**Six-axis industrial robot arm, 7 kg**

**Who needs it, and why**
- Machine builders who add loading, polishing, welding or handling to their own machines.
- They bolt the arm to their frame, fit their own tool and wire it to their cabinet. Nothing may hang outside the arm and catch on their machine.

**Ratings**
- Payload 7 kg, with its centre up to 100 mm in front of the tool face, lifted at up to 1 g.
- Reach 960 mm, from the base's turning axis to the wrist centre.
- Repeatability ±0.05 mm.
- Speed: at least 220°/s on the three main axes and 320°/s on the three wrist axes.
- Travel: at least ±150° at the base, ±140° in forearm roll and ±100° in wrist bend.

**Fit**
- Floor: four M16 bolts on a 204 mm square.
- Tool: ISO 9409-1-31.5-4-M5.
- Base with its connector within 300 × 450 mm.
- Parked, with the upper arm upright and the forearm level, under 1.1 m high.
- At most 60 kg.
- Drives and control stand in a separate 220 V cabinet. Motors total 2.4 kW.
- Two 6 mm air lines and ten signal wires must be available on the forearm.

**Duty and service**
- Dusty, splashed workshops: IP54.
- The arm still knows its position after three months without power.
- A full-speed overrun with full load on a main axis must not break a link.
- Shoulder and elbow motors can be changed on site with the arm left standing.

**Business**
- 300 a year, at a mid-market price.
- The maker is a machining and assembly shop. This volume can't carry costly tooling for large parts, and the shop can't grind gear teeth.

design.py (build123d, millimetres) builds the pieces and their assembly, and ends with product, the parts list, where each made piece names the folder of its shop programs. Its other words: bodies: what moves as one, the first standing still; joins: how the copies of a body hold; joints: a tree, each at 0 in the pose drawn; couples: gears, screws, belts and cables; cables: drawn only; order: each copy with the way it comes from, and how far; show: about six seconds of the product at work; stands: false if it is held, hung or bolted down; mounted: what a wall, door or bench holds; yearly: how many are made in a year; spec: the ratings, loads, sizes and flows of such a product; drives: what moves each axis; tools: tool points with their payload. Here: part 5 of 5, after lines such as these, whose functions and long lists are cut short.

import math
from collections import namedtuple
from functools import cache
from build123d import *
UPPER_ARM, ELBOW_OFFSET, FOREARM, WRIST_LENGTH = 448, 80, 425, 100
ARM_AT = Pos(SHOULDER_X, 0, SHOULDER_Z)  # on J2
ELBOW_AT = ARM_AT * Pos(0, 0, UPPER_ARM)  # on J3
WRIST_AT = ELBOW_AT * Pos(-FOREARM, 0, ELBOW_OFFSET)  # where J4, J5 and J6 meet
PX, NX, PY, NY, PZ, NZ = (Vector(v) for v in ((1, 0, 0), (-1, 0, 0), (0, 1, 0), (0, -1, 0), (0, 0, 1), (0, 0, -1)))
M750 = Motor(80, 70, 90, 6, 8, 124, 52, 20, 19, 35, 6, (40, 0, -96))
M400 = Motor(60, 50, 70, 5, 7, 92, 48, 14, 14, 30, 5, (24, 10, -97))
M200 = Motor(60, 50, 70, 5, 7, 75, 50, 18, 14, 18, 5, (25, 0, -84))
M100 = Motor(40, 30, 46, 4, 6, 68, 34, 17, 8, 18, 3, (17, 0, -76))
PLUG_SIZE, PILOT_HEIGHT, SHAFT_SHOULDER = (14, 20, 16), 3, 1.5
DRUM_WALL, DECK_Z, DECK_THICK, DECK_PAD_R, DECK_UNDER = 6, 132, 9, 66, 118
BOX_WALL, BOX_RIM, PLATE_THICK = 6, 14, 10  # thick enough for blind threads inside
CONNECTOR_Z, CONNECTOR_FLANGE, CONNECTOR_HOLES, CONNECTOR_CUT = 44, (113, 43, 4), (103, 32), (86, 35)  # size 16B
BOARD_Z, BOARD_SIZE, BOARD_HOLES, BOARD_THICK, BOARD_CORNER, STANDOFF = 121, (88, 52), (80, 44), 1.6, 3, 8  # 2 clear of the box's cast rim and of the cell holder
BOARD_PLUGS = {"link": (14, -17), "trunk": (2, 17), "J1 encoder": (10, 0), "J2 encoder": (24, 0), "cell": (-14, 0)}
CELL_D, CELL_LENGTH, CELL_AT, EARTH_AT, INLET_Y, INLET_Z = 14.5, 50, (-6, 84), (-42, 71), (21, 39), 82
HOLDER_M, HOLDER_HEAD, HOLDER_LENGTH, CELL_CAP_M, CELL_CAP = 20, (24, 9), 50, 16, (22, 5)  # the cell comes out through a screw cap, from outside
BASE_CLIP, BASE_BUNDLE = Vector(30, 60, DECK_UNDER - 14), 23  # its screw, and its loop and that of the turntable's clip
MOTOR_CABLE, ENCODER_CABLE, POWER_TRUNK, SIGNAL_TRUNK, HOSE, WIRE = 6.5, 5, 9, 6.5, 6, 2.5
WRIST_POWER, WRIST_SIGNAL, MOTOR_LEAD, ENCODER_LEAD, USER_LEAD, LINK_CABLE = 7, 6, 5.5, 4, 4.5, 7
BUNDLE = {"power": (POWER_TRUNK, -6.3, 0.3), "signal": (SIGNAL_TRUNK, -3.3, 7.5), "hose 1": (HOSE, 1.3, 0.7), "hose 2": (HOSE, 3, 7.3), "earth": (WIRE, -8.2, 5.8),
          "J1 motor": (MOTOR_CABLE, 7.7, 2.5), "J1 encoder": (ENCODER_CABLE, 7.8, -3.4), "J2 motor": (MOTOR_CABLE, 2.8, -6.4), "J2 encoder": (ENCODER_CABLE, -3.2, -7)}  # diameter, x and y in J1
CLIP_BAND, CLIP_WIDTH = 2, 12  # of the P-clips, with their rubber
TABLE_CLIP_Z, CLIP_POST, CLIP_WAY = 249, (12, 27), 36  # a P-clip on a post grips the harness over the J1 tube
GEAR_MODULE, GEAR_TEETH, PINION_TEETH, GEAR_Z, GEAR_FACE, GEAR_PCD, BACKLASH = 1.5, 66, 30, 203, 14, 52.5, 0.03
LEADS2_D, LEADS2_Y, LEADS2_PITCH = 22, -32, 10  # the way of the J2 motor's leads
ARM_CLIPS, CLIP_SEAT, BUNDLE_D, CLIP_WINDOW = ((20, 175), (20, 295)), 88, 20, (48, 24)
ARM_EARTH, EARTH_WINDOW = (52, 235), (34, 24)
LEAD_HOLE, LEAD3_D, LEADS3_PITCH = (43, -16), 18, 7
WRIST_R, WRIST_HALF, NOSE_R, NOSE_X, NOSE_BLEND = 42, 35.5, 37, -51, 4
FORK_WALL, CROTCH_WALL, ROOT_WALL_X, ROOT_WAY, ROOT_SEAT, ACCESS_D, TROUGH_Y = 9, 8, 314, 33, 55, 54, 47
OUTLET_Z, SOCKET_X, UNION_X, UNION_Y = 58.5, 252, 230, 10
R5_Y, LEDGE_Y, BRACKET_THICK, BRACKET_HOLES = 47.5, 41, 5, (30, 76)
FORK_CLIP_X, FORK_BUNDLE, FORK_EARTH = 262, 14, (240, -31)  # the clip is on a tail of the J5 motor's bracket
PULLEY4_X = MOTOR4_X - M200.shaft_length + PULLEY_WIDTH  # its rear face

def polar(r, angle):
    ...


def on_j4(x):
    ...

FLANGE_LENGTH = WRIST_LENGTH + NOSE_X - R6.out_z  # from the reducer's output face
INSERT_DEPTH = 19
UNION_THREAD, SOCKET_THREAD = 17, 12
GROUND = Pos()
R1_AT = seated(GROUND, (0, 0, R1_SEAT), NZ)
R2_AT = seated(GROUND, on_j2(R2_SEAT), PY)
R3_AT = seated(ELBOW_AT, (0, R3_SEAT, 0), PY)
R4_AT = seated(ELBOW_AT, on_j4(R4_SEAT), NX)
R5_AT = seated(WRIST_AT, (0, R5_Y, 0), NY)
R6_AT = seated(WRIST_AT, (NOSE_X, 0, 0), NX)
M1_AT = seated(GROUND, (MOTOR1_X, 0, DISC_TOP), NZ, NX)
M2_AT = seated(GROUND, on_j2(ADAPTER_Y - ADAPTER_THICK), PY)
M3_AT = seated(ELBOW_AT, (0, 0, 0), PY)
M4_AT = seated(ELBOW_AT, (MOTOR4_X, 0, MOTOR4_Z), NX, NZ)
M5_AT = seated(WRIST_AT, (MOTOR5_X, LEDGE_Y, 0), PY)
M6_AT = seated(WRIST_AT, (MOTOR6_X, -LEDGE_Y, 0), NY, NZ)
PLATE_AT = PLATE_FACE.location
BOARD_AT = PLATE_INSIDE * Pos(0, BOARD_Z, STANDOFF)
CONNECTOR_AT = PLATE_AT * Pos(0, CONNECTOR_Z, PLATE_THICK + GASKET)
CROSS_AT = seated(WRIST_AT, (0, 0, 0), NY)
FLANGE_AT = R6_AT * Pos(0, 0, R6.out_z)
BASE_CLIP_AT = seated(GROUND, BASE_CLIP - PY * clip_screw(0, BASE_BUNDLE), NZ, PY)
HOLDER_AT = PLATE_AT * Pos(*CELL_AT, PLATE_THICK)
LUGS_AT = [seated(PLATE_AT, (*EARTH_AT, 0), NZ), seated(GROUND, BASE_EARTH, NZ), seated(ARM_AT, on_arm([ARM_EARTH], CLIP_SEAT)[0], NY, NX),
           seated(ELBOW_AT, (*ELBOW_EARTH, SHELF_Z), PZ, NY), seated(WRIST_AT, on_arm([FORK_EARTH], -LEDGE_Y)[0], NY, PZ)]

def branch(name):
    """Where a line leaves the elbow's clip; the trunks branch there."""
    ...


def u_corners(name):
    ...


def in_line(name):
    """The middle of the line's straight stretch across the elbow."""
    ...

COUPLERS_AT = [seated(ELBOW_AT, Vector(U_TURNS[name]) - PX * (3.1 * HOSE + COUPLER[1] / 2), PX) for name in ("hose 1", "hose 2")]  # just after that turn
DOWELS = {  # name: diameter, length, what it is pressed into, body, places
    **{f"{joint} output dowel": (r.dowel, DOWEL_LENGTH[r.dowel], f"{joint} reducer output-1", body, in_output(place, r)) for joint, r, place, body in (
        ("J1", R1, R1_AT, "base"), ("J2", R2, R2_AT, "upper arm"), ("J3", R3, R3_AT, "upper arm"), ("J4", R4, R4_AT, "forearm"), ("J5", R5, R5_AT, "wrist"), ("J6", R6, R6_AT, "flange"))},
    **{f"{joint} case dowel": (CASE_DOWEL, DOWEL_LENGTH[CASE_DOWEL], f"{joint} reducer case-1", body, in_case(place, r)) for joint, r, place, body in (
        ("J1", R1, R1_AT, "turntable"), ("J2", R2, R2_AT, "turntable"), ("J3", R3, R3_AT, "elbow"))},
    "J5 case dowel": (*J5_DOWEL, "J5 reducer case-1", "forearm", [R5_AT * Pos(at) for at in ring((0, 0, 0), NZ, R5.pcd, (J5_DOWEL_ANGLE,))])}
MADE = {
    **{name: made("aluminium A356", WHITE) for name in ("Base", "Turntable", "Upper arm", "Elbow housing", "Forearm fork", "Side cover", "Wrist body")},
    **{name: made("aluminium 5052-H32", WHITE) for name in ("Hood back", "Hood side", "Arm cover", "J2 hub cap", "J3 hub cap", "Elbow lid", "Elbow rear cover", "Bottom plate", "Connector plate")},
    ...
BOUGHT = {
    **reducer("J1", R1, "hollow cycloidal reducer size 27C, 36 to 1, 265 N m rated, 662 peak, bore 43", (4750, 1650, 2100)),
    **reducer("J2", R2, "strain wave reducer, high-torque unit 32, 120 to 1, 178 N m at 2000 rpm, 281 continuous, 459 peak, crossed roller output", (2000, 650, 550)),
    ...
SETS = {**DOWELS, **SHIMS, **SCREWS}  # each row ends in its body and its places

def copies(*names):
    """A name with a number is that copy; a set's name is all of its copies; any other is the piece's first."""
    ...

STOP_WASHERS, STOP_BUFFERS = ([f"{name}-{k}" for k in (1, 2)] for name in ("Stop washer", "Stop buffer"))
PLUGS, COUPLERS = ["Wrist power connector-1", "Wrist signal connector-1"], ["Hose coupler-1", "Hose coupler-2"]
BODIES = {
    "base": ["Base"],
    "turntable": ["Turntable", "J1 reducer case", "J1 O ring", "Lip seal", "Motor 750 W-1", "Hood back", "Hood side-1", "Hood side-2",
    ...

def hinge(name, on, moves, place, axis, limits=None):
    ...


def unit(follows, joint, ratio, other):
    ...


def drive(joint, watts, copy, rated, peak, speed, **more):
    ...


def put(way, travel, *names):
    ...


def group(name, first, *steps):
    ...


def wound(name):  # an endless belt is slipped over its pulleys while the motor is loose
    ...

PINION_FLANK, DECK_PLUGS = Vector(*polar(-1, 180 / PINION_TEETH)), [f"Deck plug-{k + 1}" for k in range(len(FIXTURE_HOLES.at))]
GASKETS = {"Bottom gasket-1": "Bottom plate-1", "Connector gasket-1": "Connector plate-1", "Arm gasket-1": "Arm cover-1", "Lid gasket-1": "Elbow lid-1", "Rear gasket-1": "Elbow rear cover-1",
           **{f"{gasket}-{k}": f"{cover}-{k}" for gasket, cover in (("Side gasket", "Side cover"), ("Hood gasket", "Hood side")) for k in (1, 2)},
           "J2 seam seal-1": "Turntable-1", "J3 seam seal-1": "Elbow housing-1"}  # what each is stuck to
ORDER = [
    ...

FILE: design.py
    group("connector plate", ["Connector plate"], put(NX, 10, "Connector gasket"), put(PX, 15, "Connector seal"), put(PX, 30, "Main connector", "Connector lever"), put(PX, 90, "Connector screw"),
          put(PX, 25, "Air union-1", "Air union-2"), put(NX, 25, "Earth lug"), put(NX, 25, "Plate earth screw"), put(PX, 60, "Cell holder"),
          put(NX, 25, "Standoff-1", "Standoff-2", "Standoff-3", "Standoff-4"), put(NX, 25, "Battery board"), put(NX, 25, "Board screw")),
    group("upper arm", ["Upper arm"], put(NY, 20, *STOP_WASHERS), put(NY, 35, "Arm stop screw")),
    {"put": ["Base-1"]}, put(PZ, 80, *DECK_PLUGS), put(PZ, 50, "J1 stop pin"), put(PZ, 30, "Stop sleeve"), put(PZ, 80, "J1 cable tube"), put(PZ, 110, "Tube O ring"),
    put(PZ, 130, "@turntable"), put(NZ, 125, "J1 clamp ring"), put(NZ, 150, "J1 output screw"), {"put": ["Turntable clip-1"], "path": [PX * 3, PZ * 3, NY * 140]}, put(PX, 180, "Turntable clip screw"),
    put(PZ, 10, "Motor O ring-1"), {"put": ["@J1 motor"], "path": [PZ * 5, PX * 4, PZ * 225]}, put(PZ, 190, "J1 motor screw"),
    put(PY, 130, "@J2 reducer"), put(PY, 120, "J2 flange screw"), put(NY, 125, "Adapter O ring"), put(NY, 125, "J2 motor adapter"), put(NY, 125, "Adapter screw"),
    put(NY, 125, "Motor O ring-2"), put(NY, 140, "Motor 750 W-2", "Rotor 750 W-2"), put(NY, 150, "J2 motor screw"),
    put(PY, 80, "@upper arm"), put(PY, 35, "J2 clamp ring"), put(PY, 70, "J2 output screw"), put(PY, 95, "J2 end washer"), put(PY, 105, "J2 end screw"), put(PY, 55, "End cap-1"),
    put(NY, 30, "@elbow"), put(PY, 35, "J3 clamp ring"), put(PY, 70, "J3 output screw"), put(PY, 80, "J3 end washer"), put(PY, 90, "J3 end screw"), put(PY, 55, "End cap-2"),
    put(NZ, 125, "Earth lug-2"), put(NZ, 125, "Base earth screw"), put(PX, 20, "J2 lead bush"),
    put(NY, 40, "Harness clip-1", "Harness clip-2", "Earth lug-3"), put(NY, 50, "Harness clip screw", "Arm earth screw"),

    put(PZ, 140, "J3 lead bush"), {"put": ["Harness clip-3"], "path": [PZ * 12, NY * 20, PZ * 110]}, put(PZ, 125, "Earth lug-4"), put(PZ, 130, "Elbow clip screw", "Elbow earth screw"),
    {"put": ["Wrist lead clip-1"], "path": [PZ * 3, PY * 20, PZ * 100]}, put(PZ, 105, "Wrist clip screw"), *[{"put": [name], "path": [NX * 32, PY * 15, PZ * 130]} for name in COUPLERS],
    put(PZ, 90, "@J4 motor"), wound("J4 belt"), put(PY, 20, "Slot washer-1", "Slot washer-2"), put(PY, 30, "J4 tension screw"),
    put(NX, 80, "@fork"), put(NX, 390, "J4 output screw"), put(NX, 130, "Access plug"),
    put(NX, 100, "@wrist"), put(PY, 45, "@J5 reducer"), put(PY, 25, "J5 flange screw"), put(NY, 100, "J5 output screw"),
    put(NY, 55, "@cartridge"), put(NY, 35, "Cartridge screw"), put(NX, 55, "@J6 reducer"), put(NX, 50, "J6 flange screw"),
    put(NX, 20, "Tool flange"), put(NX, 30, "Tool flange screw"), put(PZ, 25, "Wrist grease plug-1"),
    put(PY, 125, "@J5 motor"), wound("J5 belt"), put(PY, 35, "J5 tension screw"), put(NY, 115, "@J6 motor"), wound("J6 belt"), put(NY, 35, "J6 tension screw"),
    put(NY, 110, "Forearm clip"), put(NY, 110, "Forearm clip screw"), put(NY, 20, "Earth lug-5"), put(NY, 25, "Forearm earth screw"),
    put(PY, 25, "@far cover"), put(PY, 25, "Far cover screw"), put(NY, 25, "@near cover"), put(NY, 25, "Near cover screw"),
    *[put(PX, 35, name) for name in PLUGS], put(PZ, 15, "@lid"), put(PZ, 20, "Lid screw"), put(PX, 25, "@rear cover"), put(PX, 20, "Rear cover screw"),
    put(NY, 10, "@arm cover"), put(NY, 20, "Arm cover screw"), put(PY, 15, "J2 hub cap", "J3 hub cap"), put(PY, 20, "Hub cap screw"),
    {"put": ["J2 plug cover-1"], "path": [NY * 1, PX * 80]}, put(NY, 90, "J2 plug cover screw"),
    {"put": ["J3 plug cover-1"], "path": [NY * 1, PX * 80]}, put(NY, 90, "J3 plug cover screw"),
    put(PX, 230, "@hood"), put(PZ, 40, "Hood top screw"), put(PX, 70, "Hood rear screw"),
    put(PX, 45, "@connector plate"), put(PX, 90, "Connector plate screw"), put(PX, 65, "Encoder cell"), put(PX, 15, "Cell cap"),
    put(NZ, 125, "Base clip"), put(NZ, 125, "Base clip screw"), put(NZ, 15, "@bottom plate"), put(NZ, 20, "Bottom plate screw")]


# ================================================================ Harness
def run(body, link, d, *corners, radius=0):
    """Points and directions along straight stretches, joined by bends of that radius, or of a little over three diameters."""
    corners, r = [link.position + Vector(corner) for corner in corners], radius or 3.05 * d
    ways = [(b - a).normalized() for a, b in zip(corners, corners[1:])]
    path = [[body, corners[0], ways[0]]]
    for corner, before, after in zip(corners[1:], ways, ways[1:]):
        half = math.radians(before.get_angle(after)) / 2
        crown = corner + (after - before).normalized() * r * (1 / math.cos(half) - 1)
        bend = [[body, corner - before * r * math.tan(half), before], [body, crown, (before + after).normalized()], [body, corner + after * r * math.tan(half), after]]
        path += bend if half > 0.5 else bend[::2]
    return [*path, [body, corners[-1], ways[-1]]]


def beside(middle, offset):
    """One line of a bundle: it starts at that offset from the bundle's middle, and keeps its place through the bends."""
    path, last = [], middle[0][2]
    for body, at, way in middle:
        if last.get_angle(way) > 0.1:
            offset = offset.rotate(Axis((0, 0, 0), last.cross(way)), last.get_angle(way))
        path.append([body, at + offset, way])
        last = way
    return path


def backward(path):
    return [[body, at, -way] for body, at, way in path[::-1]]


def on_circle(r, angle, y, ahead=0):
    """A point round a joint's axis, or so far along the clockwise tangent there."""
    (x, z), (u, w) = polar(r, angle), polar(ahead, angle - 90)
    return Vector(x + u, y, z + w)


def rolling_loop(bodies, link, r, y0, y1, turn, end, tucked=0):
    """From behind a joint's axis over the top to a U at turn, and back on the other link to end. The U rolls half as far as the joint turns.
    The first half of the way never moves, and is tucked so much further in."""
    u = (y1 - y0) / 2
    long = 1.055 * abs(u)  # a little longer than round, as it also follows the reducer
    spot = lambda body, angle, y, along, across, r=r: [body, link.position + on_circle(r, angle, y), on_circle(0, angle, across, -along).normalized()]
    bend = [spot(bodies[t > 90], turn + math.degrees(polar(long, t)[1] / r), y0 + u - polar(u, t)[0], polar(long, t)[0], polar(u, t)[1]) for t in (45, 90, 135)]
    return [*[spot(bodies[0], turn * k / 6, y0, 1, 0, r - tucked * (k <= 3)) for k in range(1, 7)], *bend, *[spot(bodies[1], turn + (end - turn) * k / 2, y1, -1, 0) for k in range(2)]]


def cable(d, finish, *stretches):
    path = [point for stretch in stretches for point in stretch]
    return {"d": d, "finish": finish, "through": [b for a, b in zip([None, *path], path) if a is None or (b[1] - a[1]).length > 0.6]}


def parted(line, place):
    """The two cables that meet in the middle of a connector or coupler on one of the line's straight stretches."""
    path, middle = line["through"], place.position
    k = min(range(1, len(path)), key=lambda k: (path[k - 1][1] - middle).length + (path[k][1] - middle).length - (path[k][1] - path[k - 1][1]).length)
    body, _, way = path[k]
    return [{**line, "through": [*path[:k], [body, middle - way, way]]}, {**line, "through": [[body, middle + way, way], *path[k:]]}]


POWER, SIGNAL, AIR, EARTH = "black rubber", "#3a3d40 rubber", "#2f6fc0 plastic", "#7fae2a plastic"
INSERT_X, PLUG_X, INLET_X = CONNECTOR_AT.position.X - INSERT_DEPTH, BOARD_AT.position.X - BOARD_THICK, PLATE_AT.position.X + PLATE_THICK - UNION_THREAD
CLIP_X, CLIP_Y = ARM_CLIPS[0][0], CLIP_SEAT - CLIP_BAND - BUNDLE_D / 2
LOOP2, LOOP3, LOOP2_ENTRY, LOOP3_TUCKED = (200, 135), (170, 126), 2, 1.5  # angles of the U and of the way out, and of the way in
Lanes = namedtuple("Lanes", "j2 clip j3")  # radius and y of both legs in the J2 loop, place in the arm's clips, the same in the J3 loop
LANES = {"power": Lanes((61.2, 30, 89.5), (3, 4.2), (46.2, 89.5, 28.5)), "signal": Lanes((60.5, 38, 81.5), (3.9, -4.3), (50.3, 82.8, 35.2)),
         "hose 1": Lanes((68.9, 29.5, 90), (-5.3, 3.6), (43.9, 82.2, 35.8)), "hose 2": Lanes((68.5, 37.5, 82), (-3.8, -5), (47.5, 77.1, 40.9)),
         "earth": Lanes((57.5, 34.8, 84.7), (8.2, -0.3), (52.3, 89.5, 28.5))}  # the J3 loop clears its milled race by 1.9, and the power trunk by 4.8
TO_J2 = {"power": (20, 46), "signal": (13, 50), "hose 1": (27, 31), "hose 2": (15, 34), "earth": (10, 45)}  # how far a line rises from the turntable's clip, and runs straight before the J2 loop
J3_EXITS = {"power": (38, 16), "signal": (36, 19), "hose 1": (22, 19), "hose 2": (22, 18)}  # how far a line runs on from that loop, and the x where it turns into the clip
TO_J4 = {"power": (-3, -6), "signal": (20, -25), "hose 1": (-2, -21), "hose 2": (10, -25)}  # the x of its two bends toward the J4 tube
IN_J4 = {name: Vector(0, *polar(r, angle)) for name, r, angle in (("power", 4.9, -25), ("signal", 4.9, 65), ("hose 2", 4.9, 155), ("earth", 7.4, 200), ("hose 1", 4.9, 245))}
_clip = (BASE_CLIP_AT * Pos(0, 0, CLIP_BAND + BASE_BUNDLE / 2)).position
J1_COIL = run("base", GROUND, 0, (0, 0, DECK_UNDER), (0, 0, 42), (0, -76, 42), (-72, -72, 60), (-72, _clip.Y, _clip.Z), _clip + PX * 40, (60, -30, 57), (113, -28, 43), radius=35)


def on_insert(y, z=0):
    return Vector(INSERT_X, y, CONNECTOR_Z + z)


def on_board(plug):
    return Vector(PLUG_X, -BOARD_PLUGS[plug][0], BOARD_Z + BOARD_PLUGS[plug][1])


def plug(place, m, across=0, along=0, aside=0):
    """A point on a motor's plug, in halves of its size."""
    return (place * Pos(m.plug[0] + PLUG_SIZE[0] / 2 - 3 + across * (PLUG_SIZE[0] / 2 + 3), m.plug[1] + aside * PLUG_SIZE[1] / 2, m.plug[2] + along * PLUG_SIZE[2] / 2)).position


def in_table_clip(name, above=0):
    """So far above the turntable's clip."""
    return Vector(*BUNDLE[name][1:], TABLE_CLIP_Z + CLIP_WIDTH / 2 + above)


def through_j1(name):
    """From the connector plate in a slack bend to the base's clip, then free, once round the drum and up the J1 tube to the turntable's clip."""
    (d, x, y), (source, first, second) = BUNDLE[name], SOURCES[name]
    coil = backward(beside(J1_COIL, Vector(x, y)))
    _, join, way = coil[0]
    return [*run("base", GROUND, d, source, source - PX * first, join - way * second, join), *coil, ["turntable", in_table_clip(name, -CLIP_WIDTH), PZ]]


def to_j1_motor(name, finish, aside):
    d, end = BUNDLE[name][0], plug(M1_AT, M750, 0.2, 1, aside)
    return cable(d, finish, through_j1(name), run("turntable", GROUND, d, in_table_clip(name), in_table_clip(name, 9), end - PZ * 35, end))


def to_j2_motor(name, finish, aside):
    d, end, rise = BUNDLE[name][0], plug(M2_AT, M750, 0.1, 1, aside * LEADS2_PITCH / PLUG_SIZE[1]), 20 - 4.5 * aside
    return cable(d, finish, through_j1(name), run("turntable", GROUND, d, in_table_clip(name), in_table_clip(name, 9), (rise, LEADS2_Y, 302), (rise, LEADS2_Y, end.Z), (end.X, LEADS2_Y, end.Z), end))


def in_clips(name, z):
    return Vector(CLIP_X + LANES[name].clip[0], CLIP_Y + LANES[name].clip[1], z)


def to_arm(name, *corners):
    """On through the collar's window, round the J2 reducer and up the arm."""
    d, (r, low, high), start, (rise, ahead) = BUNDLE[name][0], LANES[name].j2, in_table_clip(name) - ARM_AT.position, TO_J2[name]
    leave = on_circle(r, LOOP2[1], high)
    return (through_j1(name), run("turntable", ARM_AT, d, start, start + PZ * rise, on_circle(r, LOOP2_ENTRY, low, ahead), on_circle(r, LOOP2_ENTRY, low)),
            rolling_loop(("turntable", "upper arm"), ARM_AT, r, low, high, *LOOP2),
            run("upper arm", ARM_AT, d, leave, on_circle(r, LOOP2[1], high, 20), in_clips(name, leave.Z + in_clips(name, 0).X - leave.X), *corners))


def round_j3(name):
    """The corners from the upper clip to the J3 loop, and that loop."""
    r, high, low = LANES[name].j3
    return ((in_clips(name, 320), (r - LOOP3_TUCKED, high, 410), (r - LOOP3_TUCKED, high, UPPER_ARM)),
            rolling_loop(("upper arm", "elbow"), ELBOW_AT, r, high, low, *LOOP3, LOOP3_TUCKED))


def leave_j3(name, ahead):
    r, _, low = LANES[name].j3
    return [on_circle(r, LOOP3[1], low, along) for along in (0, ahead)]


def to_elbow(name):
    (corners, loop), (ahead, x), end = round_j3(name), J3_EXITS[name], branch(name)
    return (*to_arm(name, *corners), loop, run("elbow", ELBOW_AT, BUNDLE[name][0], *leave_j3(name, ahead), (x, end.Y, end.Z), end))


def through_j4(name, d, *corners):
    """From the elbow's clip round a U, with its plug or coupler, and through the J4 tube into the forearm."""
    (first, second), (bend, back), spot = u_corners(name), TO_J4[name], IN_J4[name]
    return (run("elbow", ELBOW_AT, d, branch(name), first, second, (bend, second.Y, second.Z), on_j4(back) + spot, on_j4(PULLEY4_X) + spot),
            run("forearm", WRIST_AT, d, PX * ROOT_WALL_X + spot, PX * (ROOT_WALL_X - 12) + spot, *corners))


def tail(body, link, d, finish, start, ahead, *corners):
    return cable(d, finish, run(body, link, d, start, start + PX * ahead, *corners))


def to_j3_motor(d, finish, trunk, side, ahead, *corners):
    hole, end = Vector(LEAD_HOLE[0], LEAD_HOLE[1] + side * LEADS3_PITCH / 2), plug(M3_AT, M400, 0.6, 1, side / 2) - ELBOW_AT.position
    return tail("elbow", ELBOW_AT, d, finish, branch(trunk), ahead, *corners, hole + PZ * (52 + 2 * side), hole + PZ * end.Z, end + PY * 40, end)


def to_j4_motor(d, finish, trunk, ahead, along):
    end = plug(M4_AT, M200, 0.5, along, -1) - ELBOW_AT.position
    return tail("elbow", ELBOW_AT, d, finish, branch(trunk), ahead, end + PY * 20, end)


FORK_BRANCH = {name: Vector(FORK_CLIP_X - 6, LEDGE_Y - CLIP_BAND - FORK_BUNDLE / 2, z) for name, z in (("power", -3.2), ("signal", 3.6))}


def to_fork_clip(name, d, finish):
    return parted(cable(d, finish, *through_j4(name, d, FORK_BRANCH[name] + PX * 22, FORK_BRANCH[name])), in_line(name))


def to_j5_motor(d, finish, trunk, aside):
    end = plug(M5_AT, M200, 1, 0, aside) - WRIST_AT.position
    return tail("forearm", WRIST_AT, d, finish, FORK_BRANCH[trunk], -3.8 * d, end + PX * 3.8 * d, end)


def to_j6_motor(d, finish, trunk, ahead, y, along):
    end = plug(M6_AT, M100, 0.4, along, 1) - WRIST_AT.position
    return tail("forearm", WRIST_AT, d, finish, FORK_BRANCH[trunk], ahead, (232, y, -38), (162, y, -38), end + PX * 12, end)


def air_line(name, side, coupler):
    end = Vector(UNION_X, side * UNION_Y, OUTLET_Z - UNION_THREAD)
    return parted(cable(HOSE, AIR, *to_elbow(name), *through_j4(name, HOSE, (275, end.Y, 20), (end.X, end.Y, 20), end)), coupler)


SOURCES = {  # where each line starts, and how far it runs straight there and before it joins the bundle
    "J1 motor": (on_insert(20, 8), 43, 24), "J1 encoder": (on_board("J1 encoder"), 24, 13), "J2 motor": (on_insert(-17, 8), 17, 21), "J2 encoder": (on_board("J2 encoder"), 36, 39),
    "power": (on_insert(-23, -8), 15, 43), "signal": (on_board("trunk"), 30, 31), "earth": (on_insert(-10, -8), 9, 35),
    "hose 1": (Vector(INLET_X, INLET_Y[0], INLET_Z), 24, 46), "hose 2": (Vector(INLET_X, INLET_Y[1], INLET_Z), 23, 12)}
CELL_TAB = (HOLDER_AT * Pos(0, 0, -HOLDER_LENGTH)).position
PLATE_LUG, BASE_LUG, ARM_LUG, ELBOW_LUG, FORK_LUG = ((at * Pos(15, 0, 2.3)).position - link.position for at, link in zip(LUGS_AT, (GROUND, GROUND, ARM_AT, ELBOW_AT, WRIST_AT)))
_up, _loop = round_j3("earth")
_under = IN_J4["earth"]
CABLES = [
    to_j1_motor("J1 motor", POWER, 0.5), to_j1_motor("J1 encoder", SIGNAL, -0.5), to_j2_motor("J2 motor", POWER, -1), to_j2_motor("J2 encoder", SIGNAL, 1),
    cable(POWER_TRUNK, POWER, *to_elbow("power")), cable(SIGNAL_TRUNK, SIGNAL, *to_elbow("signal")), *air_line("hose 1", 1, COUPLERS_AT[0]), *air_line("hose 2", -1, COUPLERS_AT[1]),
    cable(LINK_CABLE, SIGNAL, run("base", GROUND, LINK_CABLE, on_insert(-34), on_insert(-34) - PX * 26, on_board("link") - PX * (PLUG_X - INSERT_X + 26), on_board("link"))),
    cable(WIRE, "#b02020 plastic", run("base", GROUND, WIRE, CELL_TAB, CELL_TAB - PX * 14, on_board("cell") - PX * (PLUG_X - CELL_TAB.X + 14), on_board("cell"))),
    cable(WIRE, EARTH, run("base", GROUND, WIRE, PLATE_LUG, PLATE_LUG + PY * 7.7, (PLATE_LUG.X - 4, PLATE_LUG.Y + 7.7, CONNECTOR_Z + 17))),
    cable(WIRE, EARTH, run("base", GROUND, WIRE, on_insert(-40), on_insert(-40) - PX * 20, (128, -39, 92), (98, -39, 92), (60, -44, 66), (35, BASE_LUG.Y, 66), BASE_LUG + PX * 10, BASE_LUG)),
    cable(WIRE, EARTH, *to_arm("earth", in_clips("earth", ARM_EARTH[1] - 30), ARM_LUG - PX * 9, ARM_LUG)),
    cable(WIRE, EARTH, run("upper arm", ARM_AT, WIRE, ARM_LUG, ARM_LUG - PX * 9, in_clips("earth", ARM_EARTH[1] + 30), *_up), _loop,
          run("elbow", ELBOW_AT, WIRE, *leave_j3("earth", 13), (-15, 15, 72), (-12, -34, 53), ELBOW_LUG - PY * 13, ELBOW_LUG)),
    cable(WIRE, EARTH, run("elbow", ELBOW_AT, WIRE, ELBOW_LUG, ELBOW_LUG - PY * 16, (-29, -19, 68), on_j4(-27) + _under, on_j4(PULLEY4_X) + _under),
          run("forearm", WRIST_AT, WIRE, PX * ROOT_WALL_X + _under, PX * (ROOT_WALL_X - 12) + _under, (262, FORK_LUG.Y, -6), FORK_LUG + PZ * 8, FORK_LUG)),
    to_j3_motor(MOTOR_LEAD, POWER, "power", 1, 30), to_j3_motor(ENCODER_LEAD, SIGNAL, "signal", -1, 12, (48, 4, 71)),
    to_j4_motor(MOTOR_LEAD, POWER, "power", 21.5, -0.4), to_j4_motor(ENCODER_LEAD, SIGNAL, "signal", 15, 0.5),
    *to_fork_clip("power", WRIST_POWER, POWER), *to_fork_clip("signal", WRIST_SIGNAL, SIGNAL),
    to_j5_motor(MOTOR_LEAD, POWER, "power", 0.3), to_j5_motor(ENCODER_LEAD, SIGNAL, "signal", -0.4),
    to_j6_motor(MOTOR_LEAD, POWER, "power", -17, 16, -0.4), to_j6_motor(ENCODER_LEAD, SIGNAL, "signal", -26, 9, 0.5),
    tail("forearm", WRIST_AT, USER_LEAD, SIGNAL, FORK_BRANCH["signal"], -26, (SOCKET_X, -2, 7), (SOCKET_X, 0, OUTLET_Z - 22))]

product = {
    "name": "Six-axis industrial robot arm, 7 kg, 960 mm",
    "yearly": 300,
    "pieces": {**{name: {"folder": name.lower().replace(" ", "_"), **piece} for name, piece in MADE.items()}, **BOUGHT},
    "bodies": {body: copies(*names, *[name for name, row in SETS.items() if row[-2] == body]) for body, names in BODIES.items()},
    "joins": [["Hood side-1", "Hood back-1", "weld"], ["Hood side-2", "Hood back-1", "weld"], ["Lip seal-1", "Turntable-1", "press"], ["Access plug-1", "Forearm fork-1", "snap"],
              *[[name, "Base-1", "snap"] for name in DECK_PLUGS],
              *[[gasket, cover, "glue"] for gasket, cover in GASKETS.items()], *[[copy, row[2], "press"] for name, row in DOWELS.items() for copy in copies(name)],
              ["J2 lead bush-1", "Turntable-1", "press"], ["J3 lead bush-1", "Elbow housing-1", "press"],
              ["J1 stop pin-1", "Base-1", "press"], ["Stop sleeve-1", "J1 stop pin-1", "press"], ["End cap-1", "J2 reducer output-1", "press"], ["End cap-2", "J3 reducer output-1", "press"],
              ["J2 stop pin-1", "Turntable-1", "press"], ["J2 stop sleeve-1", "J2 stop pin-1", "press"], ["J4 stop pin-1", "Forearm fork-1", "press"], ["J4 stop sleeve-1", "J4 stop pin-1", "press"],
              ["Cross shaft seal-1", "Bearing cartridge-1", "press"], ["Circlip-1", "Cross shaft-1", "snap"], ["Wrist bearing outer ring-1", "Forearm fork-1", "press"],
              *[[f"Shaft bearing outer ring-{k}", "Bearing cartridge-1", "press"] for k in (1, 2)],
              *[[f"Shaft bearing inner ring-{k}", "Cross shaft-1", "press"] for k in (1, 2)]],  # a ground js5 push fit, between the shaft's collar and its circlip
    "joints": [  # the controller keeps the ranges; the buffers touch 1 to 2 degrees past both ends of J1, J2 and J4 and J3's upper end, and J3's lower one at 65, so that the wrist stops short of the shoulder
        hinge("J1", "base", "turntable", R1_AT, PZ, [-170, 170]),
        hinge("J2", "turntable", "upper arm", R2_AT, NY, [-75, 100]),
        hinge("J3", "upper arm", "elbow", R3_AT, NY, [-120, 50]),
        hinge("J4", "elbow", "forearm", R4_AT, NX, [-160, 160]),
        hinge("J5", "forearm", "wrist", R5_AT, NY, [-120, 120]),
        hinge("J6", "wrist", "flange", R6_AT, NX, [-360, 360]),
        hinge("J1 input", "turntable", "J1 input", R1_AT, PZ), hinge("J1 rotor", "turntable", "J1 rotor", M1_AT, PZ),
        hinge("J2 rotor", "turntable", "J2 rotor", M2_AT, NY), hinge("J3 rotor", "elbow", "J3 rotor", M3_AT, NY),
        hinge("J4 input", "elbow", "J4 input", R4_AT, NX), hinge("J4 rotor", "elbow", "J4 rotor", M4_AT, NX),
        hinge("J5 input", "forearm", "J5 input", R5_AT, NY), hinge("J5 rotor", "forearm", "J5 rotor", M5_AT, NY),
        hinge("J6 input", "wrist", "J6 input", R6_AT, NX), hinge("cross shaft", "wrist", "cross shaft", CROSS_AT * Pos(0, 0, WRIST_HALF), NY),
        hinge("J6 rotor", "forearm", "J6 rotor", M6_AT, NY)],
    "couples": [
        unit("J1 input", "J1", -36, "output"),
        {"follows": "J1 rotor", "drive": "J1 input", "ratio": -GEAR_TEETH / PINION_TEETH, "between": ["J1 pinion-1", "J1 centre gear-1"]},
        unit("J2 rotor", "J2", -120, "output"), unit("J3 rotor", "J3", 80, "output"), unit("J4 input", "J4", -50, "output"),
        {"follows": "J4 rotor", "drive": "J4 input", "between": ["J4 motor pulley-1", "J4 input pulley-1"], "belt": "J4 belt-1"},
        unit("J5 input", "J5", -80, "output"),
        {"follows": "J5 rotor", "drive": "J5 input", "between": ["J5 motor pulley-1", "Wrist pulley-1"], "belt": "J5 belt-1"},
        unit("J6 input", "J6", -80, "output"),
        {"follows": "cross shaft", "drive": "J6 input", "ratio": -1, "between": ["Mitre gear-1", "Mitre gear-2"]},
        {"follows": "J6 rotor", "drive": "cross shaft", "between": ["Wrist pulley-3", "Wrist pulley-2"], "belt": "J6 belt-1"}],
    "drives": [drive("J1", 750, 1, 140, 420, 360), drive("J2", 750, 2, 205, 459, 240), drive("J3", 400, 1, 76, 178, 300),  # J2: 2.39 N m x 120 x 0.72; the controller holds it to 4800 rpm
               drive("J4", 200, 1, 22, 56, 520), drive("J5", 200, 2, 22, 43, 360), drive("J6", 100, 1, 10, 30, 450, **{"with": "J5"})],
    "tools": [{"on": "Tool flange-1", "at": (FLANGE_AT * Pos(0, 0, FLANGE_LENGTH)).position, "payload_kg": 7}],
    # Rails, all from the cabinet through the main connector; the breakers, fuses, six drives and stop circuit are in the cabinet:
    #   220 V three-phase from each drive: J1 and J2 4.8 A (14 peak, two contacts a phase), J3 2.8 A (8.4), J4 and J5 1.6 A (4.8), J6 1.1 A (3.3); contacts 10 A
    #   24 V from the brake supply, 0.3 to 0.5 A a brake, one output an axis; a stop takes drive power and this rail away, and the brakes close
    #   5 V from the drives, 0.6 A for the six encoders, through the battery board
    #   3.6 V from the encoder cell, 0.3 mA, through the board's fuse and diode; it keeps the encoders' turn counts
    #   earth, 1.5 mm2, to a bare seat of its own on the connector plate, the base, the upper arm, the elbow and the forearm (0.04 ohm to the last); and a core as thick as a phase to each motor's case
    # The harness is a branched loom of loose, fine-stranded thin-wall ETFE cores (0.75 mm2 is 1.5 thick, 0.34 is 1.2, 0.25 is 1.0, 0.14 is 0.8). Each line has a served copper screen and a slack sleeve.
    #   Power screens end on the connector's earth and the motors' cases, signal screens on the board's screen pins and the encoders' plugs. Cables, in the order of the list:
    #   J1 motor and brake (4 x 1 + 2 x 0.25) from the connector; J1 encoder (3 pairs of 0.14) from the board; the same two for J2
    #   power trunk (J3 to J6 motors and earth 13 x 0.75, brakes 5 x 0.25: 7.0 laid up, 8.5 sleeved) from the connector; signal trunk (their encoders' 5 V pair 2 x 0.34; data, cell and ten user wires 20 x 0.14) from the board
    #   two air lines from the base's unions to the forearm's, each in two lengths; signal link from the connector to the board; the cell holder's two-core lead
    #   earth wires from the connector to plate, base and upper arm, on to the elbow, and on to the forearm
    #   behind the elbow's clip the trunks branch: motor (4 x 0.75 + 2 x 0.25) and encoder leads to J3, the same to J4, wrist power (7 x 0.75 + 3 x 0.25) and wrist signal (18 x 0.14) through J4, each in two lengths
    #   behind the forearm's clip these branch: motor and encoder leads to J5, the same to J6, and the user wires to the socket
    # All that passes through the J4 belt parts in the elbow: wrist power and wrist signal at their in-line connectors, the air lines at their couplers, the earth wire at its lug
    # Screwed clips grip it in every link. J1 twists the 525 between the base's clip and the turntable's (325 degrees a metre), J4 the 215 between the wrist leads' clip and the forearm's:
    #   that shears a loose core by 1%, under two thirds of what 180 degrees a metre does to a jacketed 10 mm cable. J2 and J3 only bend it, in rolling loops
    # Its contacts are crimped beforehand and go into their keyed plugs after threading; the plugs on motors and board, and the ties, are left out
    "cables": CABLES,
    "order": ORDER,
    "show": [
        {"move": {"J1": -45, "J2": 40, "J3": 10, "J5": 40}, "seconds": 1.2},
        {"move": {"J2": 58, "J3": 8, "J5": 24, "J6": 90}, "seconds": 0.7},
        {"move": {"J1": 30, "J2": -15, "J3": -35, "J4": 120, "J5": -70, "J6": -120}, "seconds": 1.5},
        {"move": {"J1": 130, "J2": 50, "J3": 5, "J4": 0, "J5": 35, "J6": 270}, "seconds": 1.5},
        {"move": {"J1": 0, "J2": 0, "J3": 0, "J4": 0, "J5": 0, "J6": 0}, "seconds": 1.3}],
    "stands": False,
    "mounted": ["Base-1"],
    "spec": {"grams": 54000, "volts": 220, "watts": 2400, "ip": 54,  # by gaskets, bushes and the felt in the J2 and J3 seams; behind the other seams, by the reducers' own seals
             "loads": [{"on": "Tool flange-1", "newtons": 140, "way": [0, 0, -1]}],  # the payload, lifted at 1 g
             "mates": [["Tool flange-1", "PCD 31.5"], ["Base-1", "holes 204"]]}}
